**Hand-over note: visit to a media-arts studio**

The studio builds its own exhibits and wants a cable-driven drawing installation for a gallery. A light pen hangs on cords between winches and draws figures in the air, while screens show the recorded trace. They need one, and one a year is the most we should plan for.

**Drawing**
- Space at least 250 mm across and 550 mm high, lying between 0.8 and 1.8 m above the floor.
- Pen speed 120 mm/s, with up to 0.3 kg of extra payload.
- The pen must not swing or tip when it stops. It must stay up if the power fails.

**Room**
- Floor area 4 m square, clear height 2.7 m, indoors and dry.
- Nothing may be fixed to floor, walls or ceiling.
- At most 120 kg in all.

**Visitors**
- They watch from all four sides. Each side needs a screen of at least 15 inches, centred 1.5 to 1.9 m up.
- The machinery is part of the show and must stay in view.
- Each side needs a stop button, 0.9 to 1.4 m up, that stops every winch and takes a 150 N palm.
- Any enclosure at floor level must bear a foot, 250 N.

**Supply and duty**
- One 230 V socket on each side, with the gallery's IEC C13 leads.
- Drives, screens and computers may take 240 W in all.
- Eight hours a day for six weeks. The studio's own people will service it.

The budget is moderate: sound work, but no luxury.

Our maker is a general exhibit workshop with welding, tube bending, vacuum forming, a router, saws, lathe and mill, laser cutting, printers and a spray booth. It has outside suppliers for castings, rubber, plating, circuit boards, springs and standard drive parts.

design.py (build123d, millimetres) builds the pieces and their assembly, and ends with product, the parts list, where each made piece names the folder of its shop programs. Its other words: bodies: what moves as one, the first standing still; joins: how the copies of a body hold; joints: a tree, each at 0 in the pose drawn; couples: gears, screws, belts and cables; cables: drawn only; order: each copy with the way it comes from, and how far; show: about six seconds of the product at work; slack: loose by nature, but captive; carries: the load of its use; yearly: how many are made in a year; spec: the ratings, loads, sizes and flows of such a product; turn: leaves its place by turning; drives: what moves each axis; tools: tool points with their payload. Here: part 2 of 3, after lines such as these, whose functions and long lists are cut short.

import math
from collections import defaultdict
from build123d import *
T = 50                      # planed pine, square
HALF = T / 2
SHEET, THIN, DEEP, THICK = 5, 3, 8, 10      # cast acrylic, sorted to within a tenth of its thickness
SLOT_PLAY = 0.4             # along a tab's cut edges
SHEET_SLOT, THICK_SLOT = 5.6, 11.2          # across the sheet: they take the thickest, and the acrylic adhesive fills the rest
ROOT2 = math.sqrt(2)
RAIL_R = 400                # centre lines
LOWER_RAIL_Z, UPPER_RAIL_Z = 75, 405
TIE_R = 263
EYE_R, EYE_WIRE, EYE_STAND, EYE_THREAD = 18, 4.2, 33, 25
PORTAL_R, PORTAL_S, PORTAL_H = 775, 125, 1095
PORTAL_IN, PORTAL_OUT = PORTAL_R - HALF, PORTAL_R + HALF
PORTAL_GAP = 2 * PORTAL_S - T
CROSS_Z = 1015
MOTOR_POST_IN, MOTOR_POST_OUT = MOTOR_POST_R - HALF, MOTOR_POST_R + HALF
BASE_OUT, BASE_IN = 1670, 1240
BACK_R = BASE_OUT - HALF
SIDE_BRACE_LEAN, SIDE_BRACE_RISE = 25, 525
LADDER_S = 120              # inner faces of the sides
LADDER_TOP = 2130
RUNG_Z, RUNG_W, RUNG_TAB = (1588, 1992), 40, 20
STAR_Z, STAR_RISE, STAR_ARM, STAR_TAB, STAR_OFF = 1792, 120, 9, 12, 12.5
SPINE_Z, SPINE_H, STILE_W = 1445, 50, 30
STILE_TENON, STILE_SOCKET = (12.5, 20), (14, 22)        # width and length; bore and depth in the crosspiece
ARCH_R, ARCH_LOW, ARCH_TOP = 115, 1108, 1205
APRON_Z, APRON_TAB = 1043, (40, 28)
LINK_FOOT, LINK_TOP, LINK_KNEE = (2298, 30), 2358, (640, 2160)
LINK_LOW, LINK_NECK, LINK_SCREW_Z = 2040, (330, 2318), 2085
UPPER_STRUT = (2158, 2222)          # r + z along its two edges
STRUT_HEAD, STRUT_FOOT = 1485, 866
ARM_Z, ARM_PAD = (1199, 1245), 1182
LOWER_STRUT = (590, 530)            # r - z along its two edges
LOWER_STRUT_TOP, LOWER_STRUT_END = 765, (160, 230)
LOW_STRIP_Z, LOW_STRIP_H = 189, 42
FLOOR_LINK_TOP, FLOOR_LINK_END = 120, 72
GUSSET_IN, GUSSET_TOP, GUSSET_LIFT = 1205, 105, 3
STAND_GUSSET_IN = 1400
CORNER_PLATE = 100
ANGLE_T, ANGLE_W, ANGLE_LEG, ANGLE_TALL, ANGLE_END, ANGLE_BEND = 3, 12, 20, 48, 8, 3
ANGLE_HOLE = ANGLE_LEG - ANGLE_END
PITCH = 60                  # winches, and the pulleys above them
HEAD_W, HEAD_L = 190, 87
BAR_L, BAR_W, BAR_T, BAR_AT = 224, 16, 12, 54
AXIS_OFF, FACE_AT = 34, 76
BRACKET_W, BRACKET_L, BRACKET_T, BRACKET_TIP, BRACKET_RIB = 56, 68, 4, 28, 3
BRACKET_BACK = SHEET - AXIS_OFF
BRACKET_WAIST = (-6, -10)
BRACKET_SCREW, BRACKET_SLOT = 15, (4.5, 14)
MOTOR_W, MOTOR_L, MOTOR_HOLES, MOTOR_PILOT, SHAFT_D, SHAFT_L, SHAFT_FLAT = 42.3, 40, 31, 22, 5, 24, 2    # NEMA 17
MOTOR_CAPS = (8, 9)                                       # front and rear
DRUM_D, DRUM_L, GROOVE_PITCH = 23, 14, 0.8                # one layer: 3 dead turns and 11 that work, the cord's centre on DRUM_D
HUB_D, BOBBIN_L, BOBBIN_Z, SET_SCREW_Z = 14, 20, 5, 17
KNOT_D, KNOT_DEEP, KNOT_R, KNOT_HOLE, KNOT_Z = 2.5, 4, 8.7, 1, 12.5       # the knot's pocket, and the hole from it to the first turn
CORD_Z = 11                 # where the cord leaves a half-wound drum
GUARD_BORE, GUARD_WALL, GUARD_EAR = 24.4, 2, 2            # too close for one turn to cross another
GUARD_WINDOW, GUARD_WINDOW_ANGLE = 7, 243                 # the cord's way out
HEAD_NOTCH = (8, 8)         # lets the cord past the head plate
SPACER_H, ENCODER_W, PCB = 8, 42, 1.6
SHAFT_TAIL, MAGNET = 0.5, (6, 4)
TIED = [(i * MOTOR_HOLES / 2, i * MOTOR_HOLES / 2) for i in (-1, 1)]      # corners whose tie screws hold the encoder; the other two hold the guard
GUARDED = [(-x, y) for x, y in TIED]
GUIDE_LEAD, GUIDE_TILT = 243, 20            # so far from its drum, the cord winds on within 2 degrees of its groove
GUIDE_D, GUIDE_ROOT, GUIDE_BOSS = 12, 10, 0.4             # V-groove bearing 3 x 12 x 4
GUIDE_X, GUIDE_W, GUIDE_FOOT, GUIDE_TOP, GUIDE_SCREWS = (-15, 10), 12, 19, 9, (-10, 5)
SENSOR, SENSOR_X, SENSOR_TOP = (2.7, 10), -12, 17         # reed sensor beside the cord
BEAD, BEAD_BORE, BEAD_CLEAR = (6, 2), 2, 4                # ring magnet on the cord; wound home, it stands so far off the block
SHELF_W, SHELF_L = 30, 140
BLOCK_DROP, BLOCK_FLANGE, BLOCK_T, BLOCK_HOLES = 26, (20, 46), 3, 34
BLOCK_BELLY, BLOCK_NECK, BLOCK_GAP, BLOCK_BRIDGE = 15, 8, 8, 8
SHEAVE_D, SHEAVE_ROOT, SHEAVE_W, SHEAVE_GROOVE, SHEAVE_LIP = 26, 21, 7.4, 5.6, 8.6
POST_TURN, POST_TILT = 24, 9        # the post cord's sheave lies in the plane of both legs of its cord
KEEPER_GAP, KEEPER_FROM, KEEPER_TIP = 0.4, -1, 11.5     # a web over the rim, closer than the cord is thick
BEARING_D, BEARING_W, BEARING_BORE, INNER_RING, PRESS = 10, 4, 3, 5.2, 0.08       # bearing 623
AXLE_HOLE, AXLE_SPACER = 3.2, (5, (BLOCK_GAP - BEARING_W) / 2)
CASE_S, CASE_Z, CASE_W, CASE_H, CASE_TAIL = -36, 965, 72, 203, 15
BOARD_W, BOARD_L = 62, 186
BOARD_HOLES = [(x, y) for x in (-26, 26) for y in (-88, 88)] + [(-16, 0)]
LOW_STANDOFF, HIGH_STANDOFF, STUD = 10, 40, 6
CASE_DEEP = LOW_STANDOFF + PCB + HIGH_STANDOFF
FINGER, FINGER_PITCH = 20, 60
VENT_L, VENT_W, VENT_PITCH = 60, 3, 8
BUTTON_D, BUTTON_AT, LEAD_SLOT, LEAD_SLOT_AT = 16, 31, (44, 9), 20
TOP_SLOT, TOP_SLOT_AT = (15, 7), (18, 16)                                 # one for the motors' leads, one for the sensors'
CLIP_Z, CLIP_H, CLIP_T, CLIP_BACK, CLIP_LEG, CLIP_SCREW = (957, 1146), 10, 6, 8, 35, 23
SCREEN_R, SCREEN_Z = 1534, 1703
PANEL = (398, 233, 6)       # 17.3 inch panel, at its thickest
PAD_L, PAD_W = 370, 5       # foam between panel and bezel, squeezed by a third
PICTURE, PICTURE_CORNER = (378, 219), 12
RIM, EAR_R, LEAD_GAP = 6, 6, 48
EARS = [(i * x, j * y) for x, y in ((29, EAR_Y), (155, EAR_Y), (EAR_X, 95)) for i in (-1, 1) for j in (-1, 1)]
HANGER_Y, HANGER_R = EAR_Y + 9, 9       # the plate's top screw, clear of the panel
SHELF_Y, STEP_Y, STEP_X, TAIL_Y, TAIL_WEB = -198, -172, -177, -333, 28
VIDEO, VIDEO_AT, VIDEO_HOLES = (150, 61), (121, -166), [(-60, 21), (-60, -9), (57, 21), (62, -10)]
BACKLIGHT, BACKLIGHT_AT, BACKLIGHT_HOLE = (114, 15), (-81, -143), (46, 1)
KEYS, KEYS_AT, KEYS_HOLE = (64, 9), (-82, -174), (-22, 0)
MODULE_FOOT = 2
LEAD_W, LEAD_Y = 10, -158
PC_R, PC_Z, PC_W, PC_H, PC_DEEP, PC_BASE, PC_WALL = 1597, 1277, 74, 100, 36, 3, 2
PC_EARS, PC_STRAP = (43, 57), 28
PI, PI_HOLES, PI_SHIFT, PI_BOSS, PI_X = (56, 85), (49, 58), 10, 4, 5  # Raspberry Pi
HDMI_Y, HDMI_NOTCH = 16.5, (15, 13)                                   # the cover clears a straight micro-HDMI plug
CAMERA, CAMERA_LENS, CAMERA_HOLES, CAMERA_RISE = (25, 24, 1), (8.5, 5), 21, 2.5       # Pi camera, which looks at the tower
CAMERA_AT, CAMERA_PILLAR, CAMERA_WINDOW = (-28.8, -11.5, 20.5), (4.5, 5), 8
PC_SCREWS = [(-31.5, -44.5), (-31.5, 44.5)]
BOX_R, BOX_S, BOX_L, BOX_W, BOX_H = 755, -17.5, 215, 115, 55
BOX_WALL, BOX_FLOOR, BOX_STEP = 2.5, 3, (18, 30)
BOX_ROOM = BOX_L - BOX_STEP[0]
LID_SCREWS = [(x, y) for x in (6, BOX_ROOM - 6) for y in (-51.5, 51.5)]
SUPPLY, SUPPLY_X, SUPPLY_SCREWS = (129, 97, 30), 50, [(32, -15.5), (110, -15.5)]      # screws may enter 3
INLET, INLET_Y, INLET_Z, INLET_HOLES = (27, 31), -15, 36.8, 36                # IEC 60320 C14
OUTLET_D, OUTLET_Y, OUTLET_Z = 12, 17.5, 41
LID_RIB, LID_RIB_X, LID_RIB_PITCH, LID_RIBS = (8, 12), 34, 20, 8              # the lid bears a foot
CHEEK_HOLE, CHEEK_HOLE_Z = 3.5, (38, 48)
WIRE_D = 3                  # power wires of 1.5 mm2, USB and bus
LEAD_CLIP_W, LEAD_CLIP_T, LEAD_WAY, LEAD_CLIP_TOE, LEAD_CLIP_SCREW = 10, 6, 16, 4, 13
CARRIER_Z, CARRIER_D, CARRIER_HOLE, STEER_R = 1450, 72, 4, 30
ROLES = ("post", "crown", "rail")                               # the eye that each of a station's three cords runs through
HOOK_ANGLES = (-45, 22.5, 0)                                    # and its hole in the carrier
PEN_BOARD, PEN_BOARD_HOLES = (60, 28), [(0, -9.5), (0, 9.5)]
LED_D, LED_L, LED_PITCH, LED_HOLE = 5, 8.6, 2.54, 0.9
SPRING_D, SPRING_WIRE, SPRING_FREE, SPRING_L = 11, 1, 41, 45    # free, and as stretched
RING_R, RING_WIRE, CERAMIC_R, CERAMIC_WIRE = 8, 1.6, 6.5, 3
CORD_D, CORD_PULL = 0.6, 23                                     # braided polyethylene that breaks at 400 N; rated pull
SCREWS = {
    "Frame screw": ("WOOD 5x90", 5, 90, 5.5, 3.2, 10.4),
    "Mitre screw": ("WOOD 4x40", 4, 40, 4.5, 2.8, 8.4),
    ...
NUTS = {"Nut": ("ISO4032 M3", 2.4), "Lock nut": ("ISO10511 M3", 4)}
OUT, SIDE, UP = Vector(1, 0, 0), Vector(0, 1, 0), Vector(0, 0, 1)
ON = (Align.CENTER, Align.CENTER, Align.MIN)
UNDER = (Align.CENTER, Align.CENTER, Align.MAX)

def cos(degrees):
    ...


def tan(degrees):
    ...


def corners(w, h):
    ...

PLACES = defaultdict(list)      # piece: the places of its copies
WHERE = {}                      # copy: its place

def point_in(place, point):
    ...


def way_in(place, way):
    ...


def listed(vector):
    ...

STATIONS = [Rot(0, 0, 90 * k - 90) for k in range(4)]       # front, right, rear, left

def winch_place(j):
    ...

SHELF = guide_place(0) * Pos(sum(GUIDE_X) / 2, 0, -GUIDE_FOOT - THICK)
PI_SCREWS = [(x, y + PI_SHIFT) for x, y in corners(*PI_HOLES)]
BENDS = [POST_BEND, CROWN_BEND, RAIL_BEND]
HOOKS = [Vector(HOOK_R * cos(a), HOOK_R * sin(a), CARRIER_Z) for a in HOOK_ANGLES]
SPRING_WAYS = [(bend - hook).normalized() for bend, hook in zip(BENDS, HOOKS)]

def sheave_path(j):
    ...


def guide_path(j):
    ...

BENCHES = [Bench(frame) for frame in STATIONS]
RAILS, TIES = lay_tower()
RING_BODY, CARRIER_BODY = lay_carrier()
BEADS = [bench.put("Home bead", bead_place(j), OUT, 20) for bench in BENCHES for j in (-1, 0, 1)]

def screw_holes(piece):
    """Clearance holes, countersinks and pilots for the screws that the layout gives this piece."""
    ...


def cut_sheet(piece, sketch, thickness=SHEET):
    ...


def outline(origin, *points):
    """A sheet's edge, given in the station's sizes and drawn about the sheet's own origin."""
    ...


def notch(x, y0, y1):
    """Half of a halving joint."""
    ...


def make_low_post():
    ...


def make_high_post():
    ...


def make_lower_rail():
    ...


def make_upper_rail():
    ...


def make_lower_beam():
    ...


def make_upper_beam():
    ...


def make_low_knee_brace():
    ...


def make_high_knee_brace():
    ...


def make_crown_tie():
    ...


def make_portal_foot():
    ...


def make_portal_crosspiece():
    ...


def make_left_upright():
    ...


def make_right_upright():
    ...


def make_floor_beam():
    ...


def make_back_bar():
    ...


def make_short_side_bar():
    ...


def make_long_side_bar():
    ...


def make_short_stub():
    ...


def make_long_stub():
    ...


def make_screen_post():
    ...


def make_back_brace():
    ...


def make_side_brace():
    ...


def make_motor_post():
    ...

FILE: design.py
# ================================================================ acrylic: ladder
def make_ladder_side():
    with BuildSketch() as plan:
        Rectangle(T, LADDER_TOP - PORTAL_H, align=(Align.CENTER, Align.MIN))
        with Locations([(0, z - PORTAL_H) for z in RUNG_Z]):
            Rectangle(RUNG_TAB + SLOT_PLAY, SHEET_SLOT, mode=Mode.SUBTRACT)
        with Locations((0, STAR_Z - PORTAL_H)), GridLocations(2 * STAR_OFF + SHEET_SLOT - SHEET, STAR_RISE, 2, 3):     # the stars lie against the inner edges
            Rectangle(SHEET_SLOT, STAR_TAB + SLOT_PLAY, mode=Mode.SUBTRACT)
    return cut_sheet("Ladder side", plan)


def make_rung():
    with BuildSketch() as plan:
        Rectangle(RUNG_W, 2 * LADDER_S)
        Rectangle(RUNG_TAB, 2 * (LADDER_S + SHEET))
    return cut_sheet("Rung", plan)


def make_star():
    reach = LADDER_S - STAR_TAB / 2
    with BuildSketch() as plan:
        Rectangle(2 * LADDER_S, STAR_ARM)
        for i in (-1, 1):
            Rectangle(2 * math.hypot(reach, STAR_RISE) - STAR_ARM / 2, STAR_ARM, rotation=i * math.degrees(math.atan2(STAR_RISE, reach)))
        with GridLocations(2 * LADDER_S - STAR_TAB / 2, STAR_RISE, 2, 3):
            Rectangle(STAR_TAB / 2 + 2 * SHEET, STAR_TAB)
    return cut_sheet("Star", plan)


def make_ladder_top():
    with BuildSketch() as plan:
        Rectangle(T, 2 * (LADDER_S + SHEET))
    return cut_sheet("Ladder top", plan, THICK)


def make_ladder_spine():
    with BuildSketch() as plan:
        Rectangle(2 * LADDER_S, SPINE_H)
        Rectangle(STILE_W, SPINE_Z - CROSS_Z - HALF, align=(Align.CENTER, Align.MAX))
        with Locations((0, CROSS_Z + HALF - SPINE_Z)):
            Rectangle(*STILE_TENON, align=(Align.CENTER, Align.MAX))
        for i in (-1, 1):
            notch(i * (HALF + SHEET / 2), -SPINE_H / 2, 0)
    return cut_sheet("Ladder spine", plan)


def apron_outline():
    Rectangle(2 * PORTAL_S + T, PORTAL_H - APRON_Z, align=(Align.CENTER, Align.MIN))
    Rectangle(*APRON_TAB, align=(Align.CENTER, Align.MAX))


def make_apron():
    with BuildSketch() as plan:
        apron_outline()
    return cut_sheet("Apron", plan)


def make_arch():
    with BuildSketch() as plan:
        apron_outline()
        Rectangle(2 * (LADDER_S + SHEET), ARCH_TOP - APRON_Z, align=(Align.CENTER, Align.MIN))
        with Locations((0, ARCH_LOW + ARCH_R - APRON_Z)):
            Circle(ARCH_R, mode=Mode.SUBTRACT)
    return cut_sheet("Arch", plan)


def make_crown_link():
    face, (foot, width) = TIE_R + HALF, LINK_FOOT
    with BuildSketch() as plan:
        outline((PORTAL_IN, LADDER_TOP), (face, foot), (face + width, foot), LINK_NECK, (PORTAL_OUT, LINK_LOW), (PORTAL_OUT, LADDER_TOP),
                (PORTAL_IN, LADDER_TOP), (PORTAL_IN, LINK_KNEE[1]), LINK_KNEE, (face + width, LINK_TOP), (face, LINK_TOP))
    return cut_sheet("Crown link", plan)


def make_crown_strip():
    with BuildSketch() as plan:
        Rectangle(2 * (LADDER_S - SHEET), HALF, align=(Align.CENTER, Align.MAX))
    return cut_sheet("Crown strip", plan)


# ================================================================ acrylic: struts, strips and gussets
def make_upper_strut():
    (low, high), (arm_low, arm_top) = UPPER_STRUT, ARM_Z
    with BuildSketch() as plan:
        outline((PORTAL_R, SPINE_Z), (PORTAL_IN, low - PORTAL_IN), (MOTOR_POST_IN, low - MOTOR_POST_IN), (MOTOR_POST_IN, STRUT_FOOT),
                (MOTOR_POST_OUT, STRUT_FOOT), (MOTOR_POST_OUT, high - MOTOR_POST_OUT), (high - arm_low, arm_low), (MOTOR_POST_IN, arm_low),
                (MOTOR_POST_IN, ARM_PAD), (MOTOR_POST_OUT, ARM_PAD), (MOTOR_POST_OUT, arm_top), (high - arm_top, arm_top),
                (PORTAL_OUT, high - PORTAL_OUT), (PORTAL_OUT, STRUT_HEAD), (PORTAL_IN, STRUT_HEAD))
        notch(0, 0, STRUT_HEAD - SPINE_Z)
        slot = point_in(SHELF, UP * (THICK - THICK_SLOT / 2))       # the cords draw the shelf against its upper edge
        with Locations((slot.X - PORTAL_R, slot.Z - SPINE_Z)):
            Rectangle(SHELF_W + SLOT_PLAY, THICK_SLOT, rotation=GUIDE_TILT, mode=Mode.SUBTRACT)
    return cut_sheet("Upper strut", plan)


def make_guide_shelf():
    with BuildSketch() as plan:
        Rectangle(SHELF_W, SHELF_L)
    return cut_sheet("Guide shelf", plan, THICK)


def make_lower_strut():
    (low, high), (end_low, end_top) = LOWER_STRUT, LOWER_STRUT_END
    with BuildSketch() as plan:
        outline((PORTAL_OUT, LOW_STRIP_Z), (PORTAL_R, end_low), (PORTAL_OUT + HALF, end_low), (PORTAL_OUT + HALF, PORTAL_OUT + HALF - low),
                (MOTOR_POST_OUT, MOTOR_POST_OUT - low), (MOTOR_POST_OUT, LOWER_STRUT_TOP), (MOTOR_POST_IN, LOWER_STRUT_TOP),
                (MOTOR_POST_IN, MOTOR_POST_IN - high), (PORTAL_R, PORTAL_R - high))
        notch(SHEET / 2, end_low - LOW_STRIP_Z, 0)
    return cut_sheet("Lower strut", plan)


def make_low_strip():
    with BuildSketch() as plan:
        Rectangle(2 * PORTAL_S + T, LOW_STRIP_H)
        for i in (-1, 1):
            notch(i * (HALF + SHEET / 2), 0, LOW_STRIP_H / 2)
    return cut_sheet("Low strip", plan)


def make_floor_link():
    face, top, low = RAIL_R + HALF, LOWER_RAIL_Z + HALF, LOWER_RAIL_Z - HALF
    with BuildSketch() as plan:
        outline((RAIL_R, 0), (RAIL_R - HALF / 2, top), (face, top), (face, low), (PORTAL_IN, GUSSET_LIFT), (PORTAL_IN, T), (PORTAL_OUT, T),
                (PORTAL_OUT, FLOOR_LINK_END), (PORTAL_IN - HALF, FLOOR_LINK_END), (PORTAL_IN - 2 * T, FLOOR_LINK_END - 7), (face + HALF, top + 10),
                (face, FLOOR_LINK_TOP), (RAIL_R - HALF / 2, FLOOR_LINK_TOP))
    return cut_sheet("Floor link", plan)


def make_rail_strip():
    with BuildSketch() as plan:
        Rectangle(HALF - 5, PORTAL_GAP - 2 * SHEET, align=(Align.MAX, Align.CENTER))
    return cut_sheet("Rail strip", plan)


def make_foot_gusset():
    with BuildSketch() as plan:
        outline((MOTOR_POST_OUT, 0), (GUSSET_IN, GUSSET_LIFT), (MOTOR_POST_OUT, GUSSET_LIFT), (MOTOR_POST_OUT, GUSSET_TOP),
                (MOTOR_POST_IN, GUSSET_TOP), (MOTOR_POST_IN, T), (GUSSET_IN, T))
    return cut_sheet("Foot gusset", plan)


def make_stand_gusset():
    with BuildSketch() as plan:
        outline((BASE_OUT, T), (STAND_GUSSET_IN, T), (BASE_OUT, T), (BASE_OUT, GUSSET_TOP),
                (STAND_GUSSET_IN + (GUSSET_TOP - T) * tan(SIDE_BRACE_LEAN), GUSSET_TOP))
    return cut_sheet("Stand gusset", plan)


def make_side_plate():
    length = BASE_OUT - MOTOR_POST_OUT
    with BuildSketch() as plan:
        Rectangle(length, CORNER_PLATE, align=Align.MIN)
        with Locations((T, T)):
            Rectangle(length - 2 * T, CORNER_PLATE, align=Align.MIN, mode=Mode.SUBTRACT)
    return cut_sheet("Side plate", plan, THIN)


def make_corner_plate():
    with BuildSketch() as plan:
        Rectangle(CORNER_PLATE, T, align=(Align.MIN, Align.MAX))
        Rectangle(T, CORNER_PLATE, align=(Align.MIN, Align.MAX))
    return cut_sheet("Corner plate", plan, THIN)


def make_head_plate():
    with BuildSketch() as plan:
        Rectangle(HEAD_W, HEAD_L, align=(Align.CENTER, Align.MIN))
        fillet(plan.vertices(), 3)
        with Locations((-DRUM_D / 2, HEAD_L)), GridLocations(PITCH, 0, 3, 1):
            SlotOverall(2 * HEAD_NOTCH[1], HEAD_NOTCH[0], rotation=90, mode=Mode.SUBTRACT)
    return cut_sheet("Head plate", plan)


# ================================================================ acrylic: case
def top_notch():
    with Locations((0, CASE_H / 2)):
        Rectangle(FINGER + SLOT_PLAY, 2 * SHEET, mode=Mode.SUBTRACT)


def make_case_back():
    with BuildSketch() as plan:
        with Locations((0, -CASE_TAIL / 2)):
            Rectangle(CASE_W, CASE_H + CASE_TAIL)
        with GridLocations(CASE_W, FINGER_PITCH, 2, 3):
            Rectangle(2 * THIN, FINGER + SLOT_PLAY, mode=Mode.SUBTRACT)
        top_notch()
    return cut_sheet("Case back", plan)


def make_case_side():
    with BuildSketch() as plan:
        Rectangle(CASE_DEEP, CASE_H, align=(Align.MIN, Align.CENTER))
        with GridLocations(0, FINGER_PITCH, 1, 3):
            Rectangle(2 * SHEET, FINGER)
        with Locations((CASE_DEEP / 2, 0)):
            with GridLocations(0, CASE_H, 1, 2):
                Rectangle(FINGER + SLOT_PLAY, 2 * SHEET, mode=Mode.SUBTRACT)
            with GridLocations(VENT_PITCH, 1.5 * VENT_L, 3, 2):
                SlotOverall(VENT_L, VENT_W, rotation=90, mode=Mode.SUBTRACT)
    return cut_sheet("Case side", plan, THIN)


def case_end_outline():
    with Locations((CASE_DEEP / 2, 0)):
        Rectangle(CASE_DEEP, CASE_W - 2 * THIN)
        Rectangle(FINGER, CASE_W)


def make_case_end():
    with BuildSketch() as plan:
        case_end_outline()
        with Locations((LEAD_SLOT_AT, 0), (2 * LEAD_SLOT_AT, 0)):     # leads, and air in
            SlotOverall(*LEAD_SLOT, rotation=90, mode=Mode.SUBTRACT)
    return cut_sheet("Case end", plan)


def make_case_top():
    """It carries the stop button, and rests on all four walls."""
    with BuildSketch() as plan:
        case_end_outline()
        with Locations((-SHEET, 0)):
            Rectangle(SHEET + CASE_DEEP + THIN, FINGER, align=(Align.MIN, Align.CENTER))
        with Locations((BUTTON_AT, 0)):     # 16 mm panel hole
            Circle(BUTTON_D / 2 + 0.15, mode=Mode.SUBTRACT)
        with Locations([(TOP_SLOT_AT[1], i * TOP_SLOT_AT[0]) for i in (-1, 1)]):
            SlotOverall(*TOP_SLOT, rotation=90, mode=Mode.SUBTRACT)
    return cut_sheet("Case top", plan)


def make_case_lid():
    with BuildSketch() as plan:
        Rectangle(CASE_W, CASE_H)
        with Locations((0, VENT_L / 2)), GridLocations(VENT_PITCH, 0, 3, 1):
            SlotOverall(VENT_L, VENT_W, rotation=90, mode=Mode.SUBTRACT)
        top_notch()
    return cut_sheet("Case lid", plan, THIN)


# ================================================================ acrylic: screen
def screen_rim():
    Rectangle(PANEL[0] + 2 * RIM, PANEL[1] + 2 * RIM)
    with Locations(EARS):
        Circle(EAR_R)


def make_screen_plate():
    half, post_in, post_out = PANEL[0] / 2 + RIM, BASE_OUT - T - SCREEN_R, BASE_OUT - SCREEN_R
    knee = SHELF_Y - 8
    slope = (TAIL_Y - knee) / (post_in - STEP_X)
    with BuildSketch() as plan:
        screen_rim()
        with Locations((BACK_R - SCREEN_R, HANGER_Y - HANGER_R)):
            SlotCenterToCenter(2 * HANGER_R, 2 * HANGER_R, rotation=90)
        outline((0, 0), (-half, 0), (-half, STEP_Y), (STEP_X, STEP_Y), (STEP_X, knee), (post_in, TAIL_Y), (post_out, TAIL_Y),
                (post_out, SHELF_Y), (half, SHELF_Y), (half, 0))
        Polygon((post_in + (SHELF_Y - TAIL_Y - TAIL_WEB) / slope, SHELF_Y), (post_in, TAIL_Y + TAIL_WEB), (post_in, SHELF_Y), align=None, mode=Mode.SUBTRACT)
    return cut_sheet("Screen plate", plan)


def make_screen_surround():
    with BuildSketch() as plan:
        screen_rim()
        Rectangle(PANEL[0] + 1, PANEL[1] + 1, mode=Mode.SUBTRACT)
        with Locations((0, -PANEL[1] / 2)):
            Rectangle(LEAD_GAP, 4 * RIM, mode=Mode.SUBTRACT)
    return cut_sheet("Screen surround", plan, DEEP)


def make_screen_bezel():
    with BuildSketch() as picture:
        Rectangle(*PICTURE)
        chamfer(picture.vertices(), PICTURE_CORNER)
    with BuildSketch() as plan:
        screen_rim()
        add(picture.sketch, mode=Mode.SUBTRACT)
    return cut_sheet("Screen bezel", plan, THIN)


def make_carrier_disc():
    with BuildSketch() as plan:
        Circle(CARRIER_D / 2)
        for angle in HOOK_ANGLES:
            with PolarLocations(STEER_R, 4, angle):
                Circle(CARRIER_HOLE / 2, mode=Mode.SUBTRACT)
    return cut_sheet("Carrier disc", plan)


# ================================================================ brass
ANGLES = {"Foot bracket": (ANGLE_LEG, False), "Corner bracket": (ANGLE_LEG, True), "Tall bracket": (ANGLE_TALL, False)}     # height, foot tapped


def angle_bracket(piece):
    height, tapped = ANGLES[piece]
    with BuildPart() as part:
        with BuildSketch(Plane.XZ) as section:
            Polygon((0, 0), (ANGLE_LEG, 0), (ANGLE_LEG, ANGLE_T), (ANGLE_T, ANGLE_T), (ANGLE_T, height), (0, height), align=None)
            fillet(section.vertices().sort_by_distance((ANGLE_T, ANGLE_T))[0], ANGLE_BEND)
            fillet(section.vertices().sort_by_distance((0, 0))[0], ANGLE_BEND + ANGLE_T)
        extrude(amount=ANGLE_W / 2, both=True)
        with Locations((ANGLE_HOLE, 0, ANGLE_T)):
            Hole(1.5 if tapped else 2, ANGLE_T)
        with Locations(Plane(origin=(ANGLE_T, 0, height - ANGLE_END), z_dir=OUT)):
            Hole(1.5, ANGLE_T)
    return part.part


def make_foot_bracket():
    return angle_bracket("Foot bracket")


def make_corner_bracket():
    return angle_bracket("Corner bracket")


def make_tall_bracket():
    return angle_bracket("Tall bracket")


# ================================================================ prints
def make_motor_bracket():
    floor, (slot_w, slot_l) = BRACKET_BACK + BRACKET_T, BRACKET_SLOT
    with BuildPart() as part:
        with BuildSketch(Plane.XZ):
            Polygon((BRACKET_BACK, -BRACKET_L), (floor, -BRACKET_L), BRACKET_WAIST, (BRACKET_TIP, 0), (BRACKET_TIP, BRACKET_T), (BRACKET_BACK, BRACKET_T), align=None)
        extrude(amount=BRACKET_W / 2, both=True)
        with Locations((floor, 0, 0)):
            Box(2 * AXIS_OFF, BRACKET_W - 2 * BRACKET_RIB, BRACKET_L, align=(Align.MIN, Align.CENTER, Align.MAX), mode=Mode.SUBTRACT)
        with Locations((0, 0, BRACKET_T)):
            Hole(MOTOR_PILOT / 2 + 0.25, BRACKET_T)
            with GridLocations(MOTOR_HOLES, MOTOR_HOLES, 2, 2):
                Hole(1.7, BRACKET_T)
        with BuildSketch(Plane.YZ.offset(BRACKET_BACK)):
            with Locations([(i * BRACKET_SCREW, BAR_AT - FACE_AT) for i in (-1, 1)]):
                Circle(2)
            with Locations([(i * BRACKET_SCREW, -BRACKET_L) for i in (-1, 1)]):
                SlotOverall(2 * slot_l, slot_w, rotation=90)
        extrude(amount=BRACKET_T, mode=Mode.SUBTRACT)
    return part.part


def make_head_bar():
    with BuildPart() as part:
        Box(BAR_L, BAR_W, BAR_T, align=ON)
        fillet(part.edges().filter_by(Axis.Z), 3)
        screw_holes("Head bar")
    return part.part


def make_encoder_spacer():
    with BuildPart() as part:
        with BuildSketch() as plan:
            Rectangle(ENCODER_W, ENCODER_W)
            chamfer(plan.vertices(), 4)
            Circle(15, mode=Mode.SUBTRACT)
            with GridLocations(MOTOR_HOLES, MOTOR_HOLES, 2, 2):
                Circle(1.7, mode=Mode.SUBTRACT)
        extrude(amount=SPACER_H)
    return part.part


def make_bobbin_guard():
    height = BOBBIN_Z + DRUM_L - BRACKET_T
    with BuildPart() as part:
        Cylinder(GUARD_BORE / 2 + GUARD_WALL, height, align=ON)
        with BuildSketch():
            SlotCenterToCenter(MOTOR_HOLES * ROOT2, 8, rotation=-45)
            with Locations(GUARDED):
                Circle(1.6, mode=Mode.SUBTRACT)
        extrude(amount=GUARD_EAR)
        Hole(GUARD_BORE / 2)
        with Locations(Rot(0, 0, GUARD_WINDOW_ANGLE) * Pos(0, 0, GUARD_EAR)):
            Box(DRUM_D, GUARD_WINDOW, height, align=(Align.MIN, Align.CENTER, Align.MIN), mode=Mode.SUBTRACT)
    return part.part


def make_guide_block():     # the fork's floor keeps the cord in its groove, and its top stops the bead
    (x0, x1), gap, cradle = GUIDE_X, BEARING_W + 2 * GUIDE_BOSS, GUIDE_D / 2 + KEEPER_GAP
    with BuildPart() as part:
        with Locations((x0, 0, -GUIDE_FOOT)):
            Box(x1 - x0, GUIDE_W, GUIDE_FOOT + GUIDE_TOP, align=(Align.MIN, Align.CENTER, Align.MIN))
            Box(2 * (SENSOR_X - x0), GUIDE_W, GUIDE_FOOT + SENSOR_TOP, align=(Align.MIN, Align.CENTER, Align.MIN))
        with BuildSketch(Plane.XZ):
            Circle(cradle)
            Polygon((0, -cradle), (x1, -cradle), (x1, GUIDE_TOP), (-cradle, GUIDE_TOP), (-cradle, 0), align=None)
        extrude(amount=gap / 2, both=True, mode=Mode.SUBTRACT)
        with Locations([Plane(origin=SIDE * i * gap / 2, z_dir=-SIDE * i) for i in (-1, 1)]):       # they bear on the inner ring alone
            Cone(AXLE_SPACER[0] / 2 + GUIDE_BOSS, AXLE_SPACER[0] / 2, GUIDE_BOSS, align=ON)
        with Locations(Plane.XZ):
            Hole(AXLE_HOLE / 2)
        with Locations((SENSOR_X, 0, SENSOR_TOP)):
            Hole(SENSOR[0] / 2 + 0.15, SENSOR[1])
        screw_holes("Guide block")
    return part.part


def pulley_block(tilt):
    under, waist = BLOCK_DROP - BLOCK_T, BLOCK_BELLY + 2
    neck, floor, fork = under + BLOCK_T / 2, BLOCK_BRIDGE - BLOCK_DROP, Plane.XZ.rotated((-tilt, 0, 0))
    with BuildPart() as part:
        with BuildSketch(fork):
            with BuildLine():
                Polyline((-BLOCK_NECK, waist), (-BLOCK_NECK, neck), (BLOCK_NECK, neck), (BLOCK_NECK, waist))
                Polyline((-BLOCK_NECK, -waist), (-BLOCK_NECK, -BLOCK_DROP), (BLOCK_NECK, -BLOCK_DROP), (BLOCK_NECK, -waist))
                for i in (-1, 1):
                    ThreePointArc((i * BLOCK_NECK, waist), (i * BLOCK_BELLY, 0), (i * BLOCK_NECK, -waist))
            make_face()
        extrude(amount=BLOCK_GAP / 2 + BLOCK_T, both=True)
        with BuildSketch(Plane.YZ):     # the floor of the gap stays level, to print as a bridge
            Polygon(*((z * tan(tilt) + i * BLOCK_GAP / 2 / cos(tilt), z) for i, z in ((-1, floor), (1, floor), (1, BLOCK_DROP), (-1, BLOCK_DROP))), align=None)
        extrude(amount=BLOCK_BELLY, both=True, mode=Mode.SUBTRACT)
        with BuildSketch(fork):
            with Locations((KEEPER_FROM, neck)):
                Rectangle(BLOCK_NECK - KEEPER_FROM, neck - KEEPER_TIP, align=(Align.MIN, Align.MAX))
            Circle(SHEAVE_D / 2 + KEEPER_GAP, mode=Mode.SUBTRACT)
        extrude(amount=BLOCK_GAP / 2 + BLOCK_T / 2, both=True)
        with BuildSketch(Plane.XY.offset(under)):
            RectangleRounded(*BLOCK_FLANGE, 6)
            with GridLocations(0, BLOCK_HOLES, 1, 2):
                Circle(1.7, mode=Mode.SUBTRACT)
        extrude(amount=BLOCK_T)
        with Locations(fork):
            Hole(AXLE_HOLE / 2)
    return part.part


def make_pulley_block():
    return pulley_block(0)


def make_post_pulley_block():
    return pulley_block(POST_TILT)


def make_case_bracket():
    """x away from the post's side, y away from the tower, z up."""
    with BuildPart() as part:
        with BuildSketch():
            Rectangle(CLIP_LEG, CLIP_BACK, align=(Align.MIN, Align.MAX))
            Rectangle(CLIP_T, CLIP_LEG, align=(Align.MIN, Align.MAX))
        extrude(amount=CLIP_H / 2, both=True)
        with Locations(Plane(origin=(CLIP_T, -CLIP_SCREW, 0), z_dir=OUT)):
            Hole(2, CLIP_T)
        screw_holes("Case bracket")
    return part.part


def make_lead_clip():       # grips the leads against the timber
    with BuildPart() as part:
        with BuildSketch(Plane.XZ):
            with Locations((-LEAD_WAY / 2 - LEAD_CLIP_TOE, 0)):
                Rectangle(LEAD_CLIP_TOE + LEAD_WAY / 2 + LEAD_CLIP_SCREW + LEAD_CLIP_W / 2, LEAD_CLIP_T, align=Align.MIN)
            Rectangle(LEAD_WAY, 2 * WIRE_D - 0.4, mode=Mode.SUBTRACT)
        extrude(amount=LEAD_CLIP_W / 2, both=True)
        with Locations((LEAD_CLIP_SCREW, 0)):
            Hole(2)
    return part.part


def make_computer_base():
    ear_x, ear_y = PC_EARS
    with BuildPart() as part:
        with BuildSketch():
            Rectangle(PC_W, PC_H)
            with GridLocations(0, PC_STRAP + PC_H / 2, 1, 2):
                Rectangle(2 * ear_x + 10, PC_H / 2 - PC_STRAP)
            with GridLocations(2 * ear_x, 2 * ear_y - 10, 2, 2):
                SlotOverall(20, 10, rotation=90)
            with GridLocations(2 * ear_x, 2 * ear_y, 2, 2):
                Circle(2, mode=Mode.SUBTRACT)
            with GridLocations(VENT_PITCH, 0, 5, 1):
                SlotOverall(2 * PC_STRAP - 6, VENT_W, rotation=90, mode=Mode.SUBTRACT)
        extrude(amount=PC_BASE)
        with Locations([(PI_X + x, y, PC_BASE) for x, y in PI_SCREWS]):
            Cylinder(3, PI_BOSS, align=ON)
        with Locations((CAMERA_AT[0], CAMERA_AT[1], 0)), GridLocations(0, CAMERA_HOLES, 1, 2):
            Box(*CAMERA_PILLAR, CAMERA_AT[2] + 3, align=(Align.MIN, Align.CENTER, Align.MIN))
        with Locations((PC_W / 2 - PC_WALL - 1.3, 0, PC_BASE)):     # lip that locates the cover
            Box(2, PC_H - 2 * PC_WALL - 0.6, 2, align=ON)
        screw_holes("Computer base")
    return part.part


def make_computer_cover():
    depth = PC_DEEP - PC_BASE
    with BuildPart() as part:
        Box(PC_W, PC_H, depth, align=ON)
        Box(PC_W - 2 * PC_WALL, PC_H - 2 * PC_WALL, depth - PC_WALL, align=ON, mode=Mode.SUBTRACT)
        with Locations(PC_SCREWS):
            Box(6.6, 7.4, depth - PC_WALL, align=ON)
            with Locations((-2, 0)):
                Box(4, 7.4, depth - PC_WALL, align=ON)
        for i, width, height in ((-1, 40, 26), (1, 20, 14)):        # leads and air
            with Locations((0, i * PC_H / 2, 0)):
                Box(width, 4 * PC_WALL, height, align=ON, mode=Mode.SUBTRACT)
        with Locations((-PC_W / 2, HDMI_Y, 0)):
            Box(4 * PC_WALL, *HDMI_NOTCH, align=ON, mode=Mode.SUBTRACT)
        with Locations(Plane(origin=(-PC_W / 2, CAMERA_AT[1], CAMERA_AT[2] - PC_BASE), z_dir=-OUT)):
            Hole(CAMERA_WINDOW / 2, PC_WALL)
        screw_holes("Computer cover")
    return part.part

def make_floor_box():
    step_l, step_h = BOX_STEP
    tray, along = BOX_H - BOX_WALL, (Align.MIN, Align.CENTER, Align.MIN)
    with BuildPart() as part:
        Box(BOX_ROOM, BOX_W, tray, align=along)
        with Locations((BOX_ROOM, 0, 0)):
            Box(step_l, BOX_W, step_h, align=along)
            Box(step_l - BOX_WALL, BOX_W - 2 * BOX_WALL, step_h - BOX_WALL, align=along, mode=Mode.SUBTRACT)
        with Locations((BOX_ROOM, (BOX_W - BOX_WALL) / 2, 0)):
            Box(step_l, BOX_WALL, tray, align=along)
        with Locations([Plane(origin=(BOX_ROOM + step_l / 2, BOX_W / 2, z), z_dir=SIDE) for z in CHEEK_HOLE_Z]):
            Hole(CHEEK_HOLE / 2, BOX_WALL)
        with Locations((BOX_WALL, 0, BOX_FLOOR)):
            Box(BOX_ROOM - 2 * BOX_WALL, BOX_W - 2 * BOX_WALL, tray, align=along, mode=Mode.SUBTRACT)
        with Locations(LID_SCREWS):
            Box(8, 8, tray, align=ON)
        with Locations([(0, INLET_Y + i * INLET_HOLES / 2, 0) for i in (-1, 1)]):
            Box(14, 8, INLET_Z + 5, align=along)
        with Locations((0, INLET_Y, INLET_Z)):      # the lid closes the inlet's notch
            Box(3 * BOX_WALL, INLET[0] + 0.6, INLET[1] + 0.6, mode=Mode.SUBTRACT)
        with Locations(Plane(origin=(BOX_ROOM, OUTLET_Y, OUTLET_Z), z_dir=OUT)):
            Hole(OUTLET_D / 2, BOX_WALL)
        with Locations((0, 28, tray / 2)), GridLocations(0, 6, 1, 5):        # air out
            Box(3 * BOX_WALL, 2, INLET[1], mode=Mode.SUBTRACT)
        with Locations((BOX_ROOM / 2 + 15, -46, 0)), GridLocations(8, 0, 16, 1):    # air in
            Box(2, 14, 2 * BOX_FLOOR, mode=Mode.SUBTRACT)
        screw_holes("Floor box")
    return part.part


def make_floor_box_lid():
    with BuildPart() as part:
        Box(BOX_ROOM, BOX_W, BOX_WALL, align=(Align.MIN, Align.CENTER, Align.MIN))
        with Locations([(LID_RIB_X + n * LID_RIB_PITCH, 0) for n in range(LID_RIBS)]):
            Box(LID_RIB[0], BOX_W - 2 * BOX_WALL - 1, LID_RIB[1], align=UNDER)
        screw_holes("Floor box lid")
    return part.part


# ================================================================ turned pieces and the boards
def make_bobbin():      # the cord's groove is a right-handed thread of GROOVE_PITCH along the drum
    with BuildPart() as part:
        with BuildSketch(Plane.XZ):
            Polygon((SHAFT_D / 2, 0), (DRUM_D / 2, 0), (DRUM_D / 2, DRUM_L), (HUB_D / 2, DRUM_L), (HUB_D / 2, BOBBIN_L), (SHAFT_D / 2, BOBBIN_L), align=None)
        revolve(axis=Axis.Z)
        chamfer(part.edges().filter_by(GeomType.CIRCLE).group_by(Axis.Z)[-1].sort_by(SortBy.RADIUS)[-1], 0.3)
        with Locations(Plane(origin=(0, 0, SET_SCREW_Z), z_dir=OUT)):
            Cylinder(1.5, HUB_D, align=ON, mode=Mode.SUBTRACT)
        with Locations((0, KNOT_R, DRUM_L)):
            Hole(KNOT_D / 2, KNOT_DEEP)
        with Locations(Plane(origin=(0, DRUM_D / 2, KNOT_Z), z_dir=SIDE)):
            Hole(KNOT_HOLE / 2, DRUM_D / 2 - KNOT_R)
    return part.part


def make_sheave():
    with BuildPart() as part:
        with BuildSketch(Plane.XZ):
            with Locations((SHEAVE_LIP / 2, 0)):
                Rectangle((SHEAVE_D - SHEAVE_LIP) / 2, SHEAVE_W, align=(Align.MIN, Align.CENTER))
            with Locations((SHEAVE_ROOT / 2 + SHEAVE_W, 0)):
                SlotOverall(2 * SHEAVE_W, SHEAVE_GROOVE, mode=Mode.SUBTRACT)
            with Locations((0, -BEARING_W / 2)):
                Rectangle((BEARING_D - PRESS) / 2, SHEAVE_W, align=Align.MIN, mode=Mode.SUBTRACT)
        revolve(axis=Axis.Z)
        chamfer(part.edges().filter_by(GeomType.CIRCLE).group_by(Axis.Z)[-1].sort_by(SortBy.RADIUS)[0], 0.4)
    return part.part


def make_pen_board():
    with BuildPart() as part:
        with BuildSketch():
            Rectangle(*PEN_BOARD)
            with Locations(PEN_BOARD_HOLES):
                Circle(1.6, mode=Mode.SUBTRACT)
            with GridLocations(LED_PITCH, 0, 2, 1):
                Circle(LED_HOLE / 2, mode=Mode.SUBTRACT)
        extrude(amount=PCB)
    return part.part


def make_winch_board():
    with BuildPart() as part:
        with BuildSketch():
            Rectangle(BOARD_W, BOARD_L)
            with Locations(BOARD_HOLES):
                Circle(1.6, mode=Mode.SUBTRACT)
        extrude(amount=PCB)
    return part.part


# ================================================================ bought parts
def make_screw(kind):
    name, d, length = SCREWS[kind][:3]
    r = d / 2
    if name.startswith("WOOD"):
        profile = [(0, -length), (0.2, -length), (r, 1.2 * d - length), (r, -r), (d, 0), (0, 0)]
    elif name.startswith("TAPPING"):
        profile = [(0, -length), (0.1 * d, -length), (r, 0.8 * d - length), (r, 0), (0.95 * d, 0), (0.95 * d, 0.48 * d), (0.63 * d, 0.83 * d), (0, 0.83 * d)]
    elif name.startswith("ISO4762"):
        profile = [(0, -length), (r, -length), (r, 0), (0.92 * d, 0), (0.92 * d, d), (0, d)]
    else:
        profile = [(0, -length), (r, -length), (r, 0), (0.95 * d, 0), (0.95 * d, 0.15 * d), (0.45 * d, 0.55 * d), (0, 0.55 * d)]
    with BuildPart() as part:
        with BuildSketch(Plane.XZ):
            Polygon(*profile, align=None)
        revolve(axis=Axis.Z)
        with BuildSketch(Plane.XY.offset(profile[-1][1])):
            RegularPolygon(d / 3, 6, major_radius=False)
        extrude(amount=-0.35 * d, mode=Mode.SUBTRACT)
    return part.part


def make_nut(kind):
    with BuildPart() as part:
        with BuildSketch():
            RegularPolygon(2.75, 6, major_radius=False)
            Circle(1.5, mode=Mode.SUBTRACT)
        extrude(amount=NUTS[kind][1])
    return part.part


def make_set_screw():
    with BuildPart() as part:
        Cylinder(1.5, 5, align=UNDER)
        chamfer(part.edges().sort_by(Axis.Z)[0], 0.36)
        with BuildSketch():
            RegularPolygon(0.75, 6, major_radius=False)
        extrude(amount=-2, mode=Mode.SUBTRACT)
    return part.part


def screw_eye(radius, wire, stand, shank, thread):
    with BuildPart() as part:
        with Locations(Plane.XZ.shift_origin((0, 0, stand))):
            Torus(radius, wire / 2, rotation=(0, 0, 90))
        with Locations((0, 0, -thread)):
            Cylinder(shank / 2, thread + stand - radius - wire / 8, align=ON)
    return part.part


def make_screw_eye():
    return screw_eye(EYE_R, EYE_WIRE, EYE_STAND, 3.8, EYE_THREAD)


MOTOR_THREADS = [(x, y, 0, -MOTOR_CAPS[0]) for x, y in corners(MOTOR_HOLES, MOTOR_HOLES)]       # through the front cap


def make_stepper_motor():
    front, rear = MOTOR_CAPS
    with BuildPart() as part:
        for top, length, corner in ((0, front, 4), (-front, MOTOR_L - front - rear, 6), (rear - MOTOR_L, rear, 4)):     # end caps and laminations
            with BuildSketch(Plane.XY.offset(top)) as plan:
                Rectangle(MOTOR_W, MOTOR_W)
                chamfer(plan.vertices(), corner)
            extrude(amount=-length)
        Cylinder(MOTOR_PILOT / 2, 2, align=ON)
        with Locations((MOTOR_W / 2, 0, 5 - MOTOR_L)):      # socket
            Box(10, 16, 7)
        Hole(SHAFT_D / 2 + 0.05)
        with Locations((0, 0, -MOTOR_L / 2)):
            Cylinder(11.2, 25, mode=Mode.SUBTRACT)
        with GridLocations(MOTOR_HOLES, MOTOR_HOLES, 2, 2):
            Hole(1.5, front)
        with Locations([(x, y, -front) for x, y in TIED]):      # two of its own four tie screws are taken out
            Cylinder(1.6, MOTOR_L, align=UNDER, mode=Mode.SUBTRACT)
    return part.part


def make_stepper_rotor():
    with BuildPart() as part:
        with Locations((0, 0, SHAFT_L)):
            Cylinder(SHAFT_D / 2 - 0.005, SHAFT_L + MOTOR_L + SHAFT_TAIL, align=UNDER)
        with Locations((0, 0, -MOTOR_L / 2)):
            Cylinder(11, 24.8)
        with Locations((SHAFT_FLAT, 0, SHAFT_L)):
            Box(SHAFT_D, SHAFT_D, 15, align=(Align.MIN, Align.CENTER, Align.MAX), mode=Mode.SUBTRACT)
    return part.part


def make_encoder_magnet():
    with BuildPart() as part:
        Cylinder(MAGNET[0] / 2, MAGNET[1], align=ON)
    return part.part


def make_encoder_board():
    with BuildPart() as part:
        with BuildSketch() as plan:
            Rectangle(ENCODER_W, ENCODER_W)
            chamfer(plan.vertices(), 4)
            with GridLocations(MOTOR_HOLES, MOTOR_HOLES, 2, 2):
                Circle(1.6, mode=Mode.SUBTRACT)
        extrude(amount=PCB)
        Box(5, 4, 1.5, align=UNDER)         # sensor
        with Locations((14, 0, PCB)):       # socket
            Box(5, 8, 5, align=ON)
    return part.part


def ring(bore, outside, width):
    with BuildPart() as part:
        Cylinder(outside / 2, width, align=ON)
        Hole(bore / 2)
    return part.part


def make_bearing_inner_ring():
    return ring(BEARING_BORE, INNER_RING, BEARING_W)


def make_bearing_outer_ring():
    return ring(INNER_RING + 0.1, BEARING_D, BEARING_W)


def make_axle_spacer():
    return ring(AXLE_HOLE, *AXLE_SPACER)


def make_guide_inner_ring():
    return ring(BEARING_BORE, INNER_RING, BEARING_W)


def make_guide_outer_ring():
    with BuildPart() as part:
        add(ring(INNER_RING + 0.1, GUIDE_D, BEARING_W))
        with BuildSketch(Plane.XZ):
            Polygon((GUIDE_ROOT / 2 - 0.15, BEARING_W / 2), (GUIDE_D / 2, 0.5), (GUIDE_D / 2, BEARING_W - 0.5), align=None)
        revolve(axis=Axis.Z, mode=Mode.SUBTRACT)
    return part.part


def make_home_sensor():
    with BuildPart() as part:
        Cylinder(SENSOR[0] / 2, SENSOR[1], align=ON)
    return part.part


def make_home_bead():
    return ring(BEAD_BORE, *BEAD)


def make_low_standoff():
    with BuildPart() as part:
        with BuildSketch():
            RegularPolygon(2.5, 6, major_radius=False)
            Circle(1.5, mode=Mode.SUBTRACT)
        extrude(amount=LOW_STANDOFF)
    return part.part


def make_high_standoff():
    with BuildPart() as part:
        with BuildSketch():
            RegularPolygon(2.5, 6, major_radius=False)
        extrude(amount=HIGH_STANDOFF)
        Cylinder(1.5, STUD, align=UNDER)
        with Locations((0, 0, HIGH_STANDOFF)):
            Cylinder(1.5, STUD, align=UNDER, mode=Mode.SUBTRACT)
    return part.part


def make_stop_button():
    with BuildPart() as part:
        Cylinder(BUTTON_D / 2, 16, align=UNDER)
        Cylinder(6.5, 28, align=UNDER)
        Cylinder(9.5, 4, align=ON)
        Cylinder(6, 8, align=ON)
        with Locations((0, 0, 8)):
            Cylinder(12, 6, align=ON)
        fillet(part.edges().sort_by(Axis.Z)[-1], 4)
    return part.part


def make_stop_button_nut():
    return ring(BUTTON_D, 21, 3)


def make_screen_panel():
    with BuildPart() as part:
        Box(*PANEL, align=ON)
    return part.part


def make_panel_pad():       # as squeezed
    with BuildPart() as part:
        Box(PAD_L, PAD_W, DEEP - PANEL[2], align=ON)
    return part.part


def make_panel_lead():
    top, end = -PANEL[1] / 2, VIDEO_AT[0] - VIDEO[0] / 2
    with BuildPart() as part:
        with BuildSketch():
            Polygon((-LEAD_W / 2, top), (-LEAD_W / 2, LEAD_Y - LEAD_W / 2), (end, LEAD_Y - LEAD_W / 2), (end, LEAD_Y + LEAD_W / 2),
                    (LEAD_W / 2, LEAD_Y + LEAD_W / 2), (LEAD_W / 2, top), align=None)
        extrude(amount=1)
        with Locations((0, top - 5, 0)):        # plug
            Box(LEAD_GAP - 4, 7, 3, align=(Align.CENTER, Align.MAX, Align.MIN))
    return part.part


def module(size, holes, parts):
    """A bought board on its moulded spacers; parts: x, y, length, width, height."""
    with BuildPart() as part:
        with Locations((0, 0, MODULE_FOOT)):
            Box(*size, PCB, align=ON)
        with Locations(holes):
            Cylinder(3.5, MODULE_FOOT, align=ON)
            Hole(1.6)
        for x, y, *block in parts:
            with Locations((x, y, MODULE_FOOT + PCB)):
                Box(*block, align=ON)
    return part.part


def make_video_board():
    return module(VIDEO, VIDEO_HOLES, [(0, 5, 20, 20, 2), (-71, 6, 6, 30, 4), (-30, -24, 15, 12, 6), (35, -24, 9, 12, 7)])


def make_backlight_board():
    return module(BACKLIGHT, [BACKLIGHT_HOLE], [(-20, 0, 24, 10, 3), (54, 0, 4, 10, 3)])


def make_key_board():
    return module(KEYS, [KEYS_HOLE], [(x, 0, 5, 5, 2.5) for x in range(-12, 29, 10)])


def make_computer():
    with BuildPart() as part:
        with BuildSketch():
            RectangleRounded(*PI, 3)
            with Locations(PI_SCREWS):
                Circle(1.35, mode=Mode.SUBTRACT)
        extrude(amount=PCB)
        for x, y, *block in ((-18, -34, 16, 20, 13.5), (1, -35, 14, 17, 16), (19, -35, 14, 17, 16), (0, 13, 15, 15, 2.4), (25, 10, 5, 50, 8.5), (-25, 16.5, 7, 36, 3)):
            with Locations((x, y, PCB)):
                Box(*block, align=ON)
        with Locations((12, 10, PCB + 8.5)):        # 12 V power board on the header
            Box(31, 50, PCB, align=ON)
    return part.part


def make_camera():
    with BuildPart() as part:
        with BuildSketch():
            with Locations((0, -CAMERA_RISE)):
                RectangleRounded(*CAMERA[:2], 2)
            with GridLocations(CAMERA_HOLES, 0, 2, 1):
                Circle(1.15, mode=Mode.SUBTRACT)
        extrude(amount=CAMERA[2])
        with Locations((0, 0, CAMERA[2])):
            Box(CAMERA_LENS[0], CAMERA_LENS[0], CAMERA_LENS[1] - 1.5, align=ON)
            Cylinder(CAMERA_LENS[0] / 2 - 0.6, CAMERA_LENS[1], align=ON)
        with Locations((0, CAMERA[1] / 2 - CAMERA_RISE, 0)):        # socket
            Box(20, 5.5, 2.7, align=(Align.CENTER, Align.MAX, Align.MAX))
    return part.part


def make_power_supply():
    length, width, height = SUPPLY
    with BuildPart() as part:
        Box(*SUPPLY, align=(Align.MIN, Align.CENTER, Align.MIN))
        with Locations((0, 0, 18)):     # terminal strip
            Box(14, width - 3, height, align=(Align.MIN, Align.CENTER, Align.MIN), mode=Mode.SUBTRACT)
        with Locations(SUPPLY_SCREWS):
            Cylinder(1.5, 4, align=ON, mode=Mode.SUBTRACT)
    return part.part


def make_mains_inlet():
    with BuildPart() as part:
        with BuildSketch():
            RectangleRounded(INLET_HOLES + 8, INLET[1] + 2, 4)
            with GridLocations(INLET_HOLES, 0, 2, 1):
                Circle(1.7, mode=Mode.SUBTRACT)
        extrude(amount=THIN)
        Box(*INLET, 22, align=UNDER)
        with Locations((0, -5, THIN)):
            Box(24, 16, 17, align=UNDER, mode=Mode.SUBTRACT)
        with Locations([(x, y, THIN - 17) for x, y in ((-7, -7), (7, -7), (0, -3))]):
            Box(2, 4, 14, align=ON)
    return part.part


def make_grommet():
    with BuildPart() as part:
        Cylinder(OUTLET_D / 2 + 2, 2, align=ON)
        Cylinder(OUTLET_D / 2, BOX_WALL, align=UNDER)
        with Locations((0, 0, -BOX_WALL)):
            Cylinder(OUTLET_D / 2 + 0.8, 2, align=UNDER)
        Hole(4)
    return part.part


def make_pen_led():
    with BuildPart() as part:
        Cylinder(LED_D / 2, LED_L, align=ON)
        fillet(part.edges().sort_by(Axis.Z)[-1], LED_D / 2 - 0.1)
        Cylinder(LED_D / 2 + 0.4, 1, align=ON)
        with GridLocations(LED_PITCH, 0, 2, 1):
            Box(0.5, 0.5, 4, align=UNDER)
    return part.part


SPRING_LOOP = (SPRING_D - SPRING_WIRE) / 2
SPRING_SPAN = SPRING_L - SPRING_D


def make_cord_spring():
    with BuildPart() as part:
        with Locations((0, 0, SPRING_SPAN / 2)):
            Cylinder(SPRING_D / 2, SPRING_SPAN - 2 * SPRING_LOOP)
            Cylinder(SPRING_D / 2 - SPRING_WIRE, SPRING_SPAN - 2 * SPRING_LOOP - 2 * SPRING_WIRE, mode=Mode.SUBTRACT)
        with Locations([Pos(0, 0, z) * Rot(0, 90, 0) * Rot(0, 0, 90) for z in (0, SPRING_SPAN)]):
            Torus(SPRING_LOOP, SPRING_WIRE / 2)
    return part.part


def make_cord_ring():
    with BuildPart() as part:
        Torus(CERAMIC_R, CERAMIC_WIRE / 2)
    return part.part


def make_crown_ring():
    with BuildPart() as part:
        Torus(RING_R, RING_WIRE / 2)
    return part.part


def copies(piece, shape):
    return [shape.moved(place) for place in PLACES[piece]]


if __name__ == "__main__":
    assembly = Compound(children=[
        *copies("High post", make_high_post()),  # High post
        *copies("Low post", make_low_post()),  # Low post
        *copies("Lower rail", make_lower_rail()),  # Lower rail
        *copies("Upper rail", make_upper_rail()),  # Upper rail
        *copies("Lower beam", make_lower_beam()),  # Lower beam
        *copies("Low knee brace", make_low_knee_brace()),  # Low knee brace
        *copies("Upper beam", make_upper_beam()),  # Upper beam
        *copies("High knee brace", make_high_knee_brace()),  # High knee brace
        *copies("Crown tie", make_crown_tie()),  # Crown tie
        *copies("Screw eye", make_screw_eye()),  # Screw eye
        *copies("Portal foot", make_portal_foot()),  # Portal foot
        *copies("Floor beam", make_floor_beam()),  # Floor beam
        *copies("Motor post", make_motor_post()),  # Motor post
        *copies("Left upright", make_left_upright()),  # Left upright
        *copies("Right upright", make_right_upright()),  # Right upright
        *copies("Portal crosspiece", make_portal_crosspiece()),  # Portal crosspiece
        *copies("Low strip", make_low_strip()),  # Low strip
        *copies("Apron", make_apron()),  # Apron
        *copies("Floor link", make_floor_link()),  # Floor link
        *copies("Foot bracket", make_foot_bracket()),  # Foot bracket
        *copies("Foot gusset", make_foot_gusset()),  # Foot gusset
        *copies("Lower strut", make_lower_strut()),  # Lower strut
        *copies("Rail strip", make_rail_strip()),  # Rail strip
        *copies("Upper strut", make_upper_strut()),  # Upper strut
        *copies("Ladder side", make_ladder_side()),  # Ladder side
        *copies("Rung", make_rung()),  # Rung
        *copies("Star", make_star()),  # Star
        *copies("Ladder top", make_ladder_top()),  # Ladder top
        *copies("Tall bracket", make_tall_bracket()),  # Tall bracket
        *copies("Crown link", make_crown_link()),  # Crown link
        *copies("Corner bracket", make_corner_bracket()),  # Corner bracket
        *copies("Crown strip", make_crown_strip()),  # Crown strip
        *copies("Ladder spine", make_ladder_spine()),  # Ladder spine
        *copies("Pulley block", make_pulley_block()),  # Pulley block
        *copies("Post pulley block", make_post_pulley_block()),  # Post pulley block
        *copies("Sheave", make_sheave()),  # Sheave
        *copies("Bearing outer ring", make_bearing_outer_ring()),  # Bearing outer ring
        *copies("Bearing inner ring", make_bearing_inner_ring()),  # Bearing inner ring
        *copies("Axle spacer", make_axle_spacer()),  # Axle spacer
        *copies("Guide shelf", make_guide_shelf()),  # Guide shelf
        *copies("Guide block", make_guide_block()),  # Guide block
        *copies("Guide inner ring", make_guide_inner_ring()),  # Guide inner ring
        *copies("Guide outer ring", make_guide_outer_ring()),  # Guide outer ring
        *copies("Home sensor", make_home_sensor()),  # Home sensor
        *copies("Home bead", make_home_bead()),  # Home bead
        *copies("Arch", make_arch()),  # Arch
        *copies("Head plate", make_head_plate()),  # Head plate
        *copies("Head bar", make_head_bar()),  # Head bar
        *copies("Motor bracket", make_motor_bracket()),  # Motor bracket
        *copies("Stepper motor", make_stepper_motor()),  # Stepper motor
        *copies("Stepper rotor", make_stepper_rotor()),  # Stepper rotor
        *copies("Encoder magnet", make_encoder_magnet()),  # Encoder magnet
        *copies("Encoder spacer", make_encoder_spacer()),  # Encoder spacer
        *copies("Encoder board", make_encoder_board()),  # Encoder board
        *copies("Bobbin", make_bobbin()),  # Bobbin
        *copies("Bobbin set screw", make_set_screw()),  # Bobbin set screw
        *copies("Bobbin guard", make_bobbin_guard()),  # Bobbin guard
        *copies("Case back", make_case_back()),  # Case back
        *copies("Case bracket", make_case_bracket()),  # Case bracket
        *copies("Low standoff", make_low_standoff()),  # Low standoff
        *copies("Winch board", make_winch_board()),  # Winch board
        *copies("High standoff", make_high_standoff()),  # High standoff
        *copies("Case side", make_case_side()),  # Case side
        *copies("Case end", make_case_end()),  # Case end
        *copies("Case top", make_case_top()),  # Case top
        *copies("Stop button", make_stop_button()),  # Stop button
        *copies("Stop button nut", make_stop_button_nut()),  # Stop button nut
        *copies("Case lid", make_case_lid()),  # Case lid
        *copies("Floor box", make_floor_box()),  # Floor box
        *copies("Power supply", make_power_supply()),  # Power supply
        *copies("Mains inlet", make_mains_inlet()),  # Mains inlet
        *copies("Grommet", make_grommet()),  # Grommet
        *copies("Floor box lid", make_floor_box_lid()),  # Floor box lid
        *copies("Back bar", make_back_bar()),  # Back bar
        *copies("Short side bar", make_short_side_bar()),  # Short side bar
        *copies("Short stub", make_short_stub()),  # Short stub
        *copies("Long side bar", make_long_side_bar()),  # Long side bar
        *copies("Long stub", make_long_stub()),  # Long stub
        *copies("Screen post", make_screen_post()),  # Screen post
        *copies("Back brace", make_back_brace()),  # Back brace
        *copies("Side brace", make_side_brace()),  # Side brace
        *copies("Stand gusset", make_stand_gusset()),  # Stand gusset
        *copies("Side plate", make_side_plate()),  # Side plate
        *copies("Corner plate", make_corner_plate()),  # Corner plate
        *copies("Screen plate", make_screen_plate()),  # Screen plate
        *copies("Screen panel", make_screen_panel()),  # Screen panel
        *copies("Panel pad", make_panel_pad()),  # Panel pad
        *copies("Screen surround", make_screen_surround()),  # Screen surround
        *copies("Panel lead", make_panel_lead()),  # Panel lead
        *copies("Screen bezel", make_screen_bezel()),  # Screen bezel
        *copies("Video board", make_video_board()),  # Video board
        *copies("Backlight board", make_backlight_board()),  # Backlight board
        *copies("Key board", make_key_board()),  # Key board
        *copies("Computer base", make_computer_base()),  # Computer base
        *copies("Computer", make_computer()),  # Computer
        *copies("Camera", make_camera()),  # Camera
        *copies("Computer cover", make_computer_cover()),  # Computer cover
        *copies("Lead clip", make_lead_clip()),  # Lead clip
        *copies("Crown ring", make_crown_ring()),  # Crown ring
        *copies("Carrier disc", make_carrier_disc()),  # Carrier disc
        *copies("Cord ring", make_cord_ring()),  # Cord ring
        *copies("Pen board", make_pen_board()),  # Pen board
        *copies("Pen LED", make_pen_led()),  # Pen LED
        *copies("Cord spring", make_cord_spring()),  # Cord spring
        *copies("Mitre screw", make_screw("Mitre screw")),  # Mitre screw
        *copies("Frame screw", make_screw("Frame screw")),  # Frame screw
        *copies("Plate screw", make_screw("Plate screw")),  # Plate screw
        *copies("Short screw", make_screw("Short screw")),  # Short screw
        *copies("Long screw", make_screw("Long screw")),  # Long screw
        *copies("Supply screw", make_screw("Supply screw")),  # Supply screw
        *copies("Ladder screw", make_screw("Ladder screw")),  # Ladder screw
        *copies("Bezel screw", make_screw("Bezel screw")),  # Bezel screw
        *copies("Bracket screw", make_screw("Bracket screw")),  # Bracket screw
        *copies("Pulley screw", make_screw("Pulley screw")),  # Pulley screw
        *copies("Tie screw", make_screw("Tie screw")),  # Tie screw
        *copies("Pen screw", make_screw("Pen screw")),  # Pen screw
        *copies("Nut", make_nut("Nut")),  # Nut
        *copies("Lock nut", make_nut("Lock nut")),  # Lock nut
        *copies("Head screw", make_screw("Head screw")),  # Head screw
        *copies("Box screw", make_screw("Box screw")),  # Box screw
        *copies("Computer screw", make_screw("Computer screw")),  # Computer screw
    ])

# ================================================================ cords and leads
AXES = [f"{role} winch {k + 1}" for k in range(4) for role in ROLES]
WHEELS, GUIDE_WHEELS, MARKS = ([axis.replace("winch", word) for axis in AXES] for word in ("sheave", "guide", "bead"))
CORD_ENDS = [hook + way * (SPRING_SPAN + SPRING_LOOP) for hook, way in zip(HOOKS, SPRING_WAYS)]


def run(frame, points, bend):
    """Straight runs between the points, each corner rounded over that length: places with their directions."""
    points, through = [point_in(frame, p) for p in points], []
    for n, (a, b) in enumerate(zip(points, points[1:])):
        way, cut = (b - a).normalized(), min(bend, 0.45 * (b - a).length)
        through += [["frame", listed(p), listed(way)] for p in (a + way * cut * (n > 0), b - way * cut * (n < len(points) - 2))]
    return through


def cord(k, j):
    """One cord: off its drum, round the guide pulley, through its bead, over the sheave and through a tower eye to its spring on the carrier."""
    frame, n, bend = STATIONS[k], 3 * k + j + 1, BENDS[j + 1]
    start, guide, sheave = point_in(winch_place(j), (0, -DRUM_D / 2, CORD_Z)), guide_path(j), sheave_path(j)
    past = (UP, Vector(), SIDE)[j + 1] * EYE_WIRE       # square through a post's or a rail's eye
    through = run(frame, [start, *guide, *sheave, bend + past], 1)
    through[0][0] = AXES[n]
    bead, rising = WHERE[BEADS[n]], 2 * len(guide) + 1
    through[rising:rising] = [[body, listed(point_in(bead, UP * rise)), listed(way_in(bead, UP))] for body, rise in ((MARKS[n], BEAD[1] / 2), ("frame", 100))]
    end = ["carrier", listed(point_in(frame, CORD_ENDS[j + 1]))]
    if ROLES[j + 1] == "crown":
        _, at, way = through.pop()
        down = listed(way_in(frame, -SPRING_WAYS[j + 1]))
        spans = [[*through, ["frame", listed(Vector(at) - Vector(way) * 25), way], ["crown ring", at, way],
                  ["crown ring", listed(Vector(at) + Vector(way) * CERAMIC_WIRE - UP * CERAMIC_WIRE), down], [*end, down]]]
    else:
        out = listed(point_in(frame, bend - past))
        spans = [[*through, ["frame", out, listed(way_in(frame, -past.normalized()))]], [["frame", out], end]]
    return [{"d": CORD_D, "finish": "white plastic", "through": span} for span in spans]
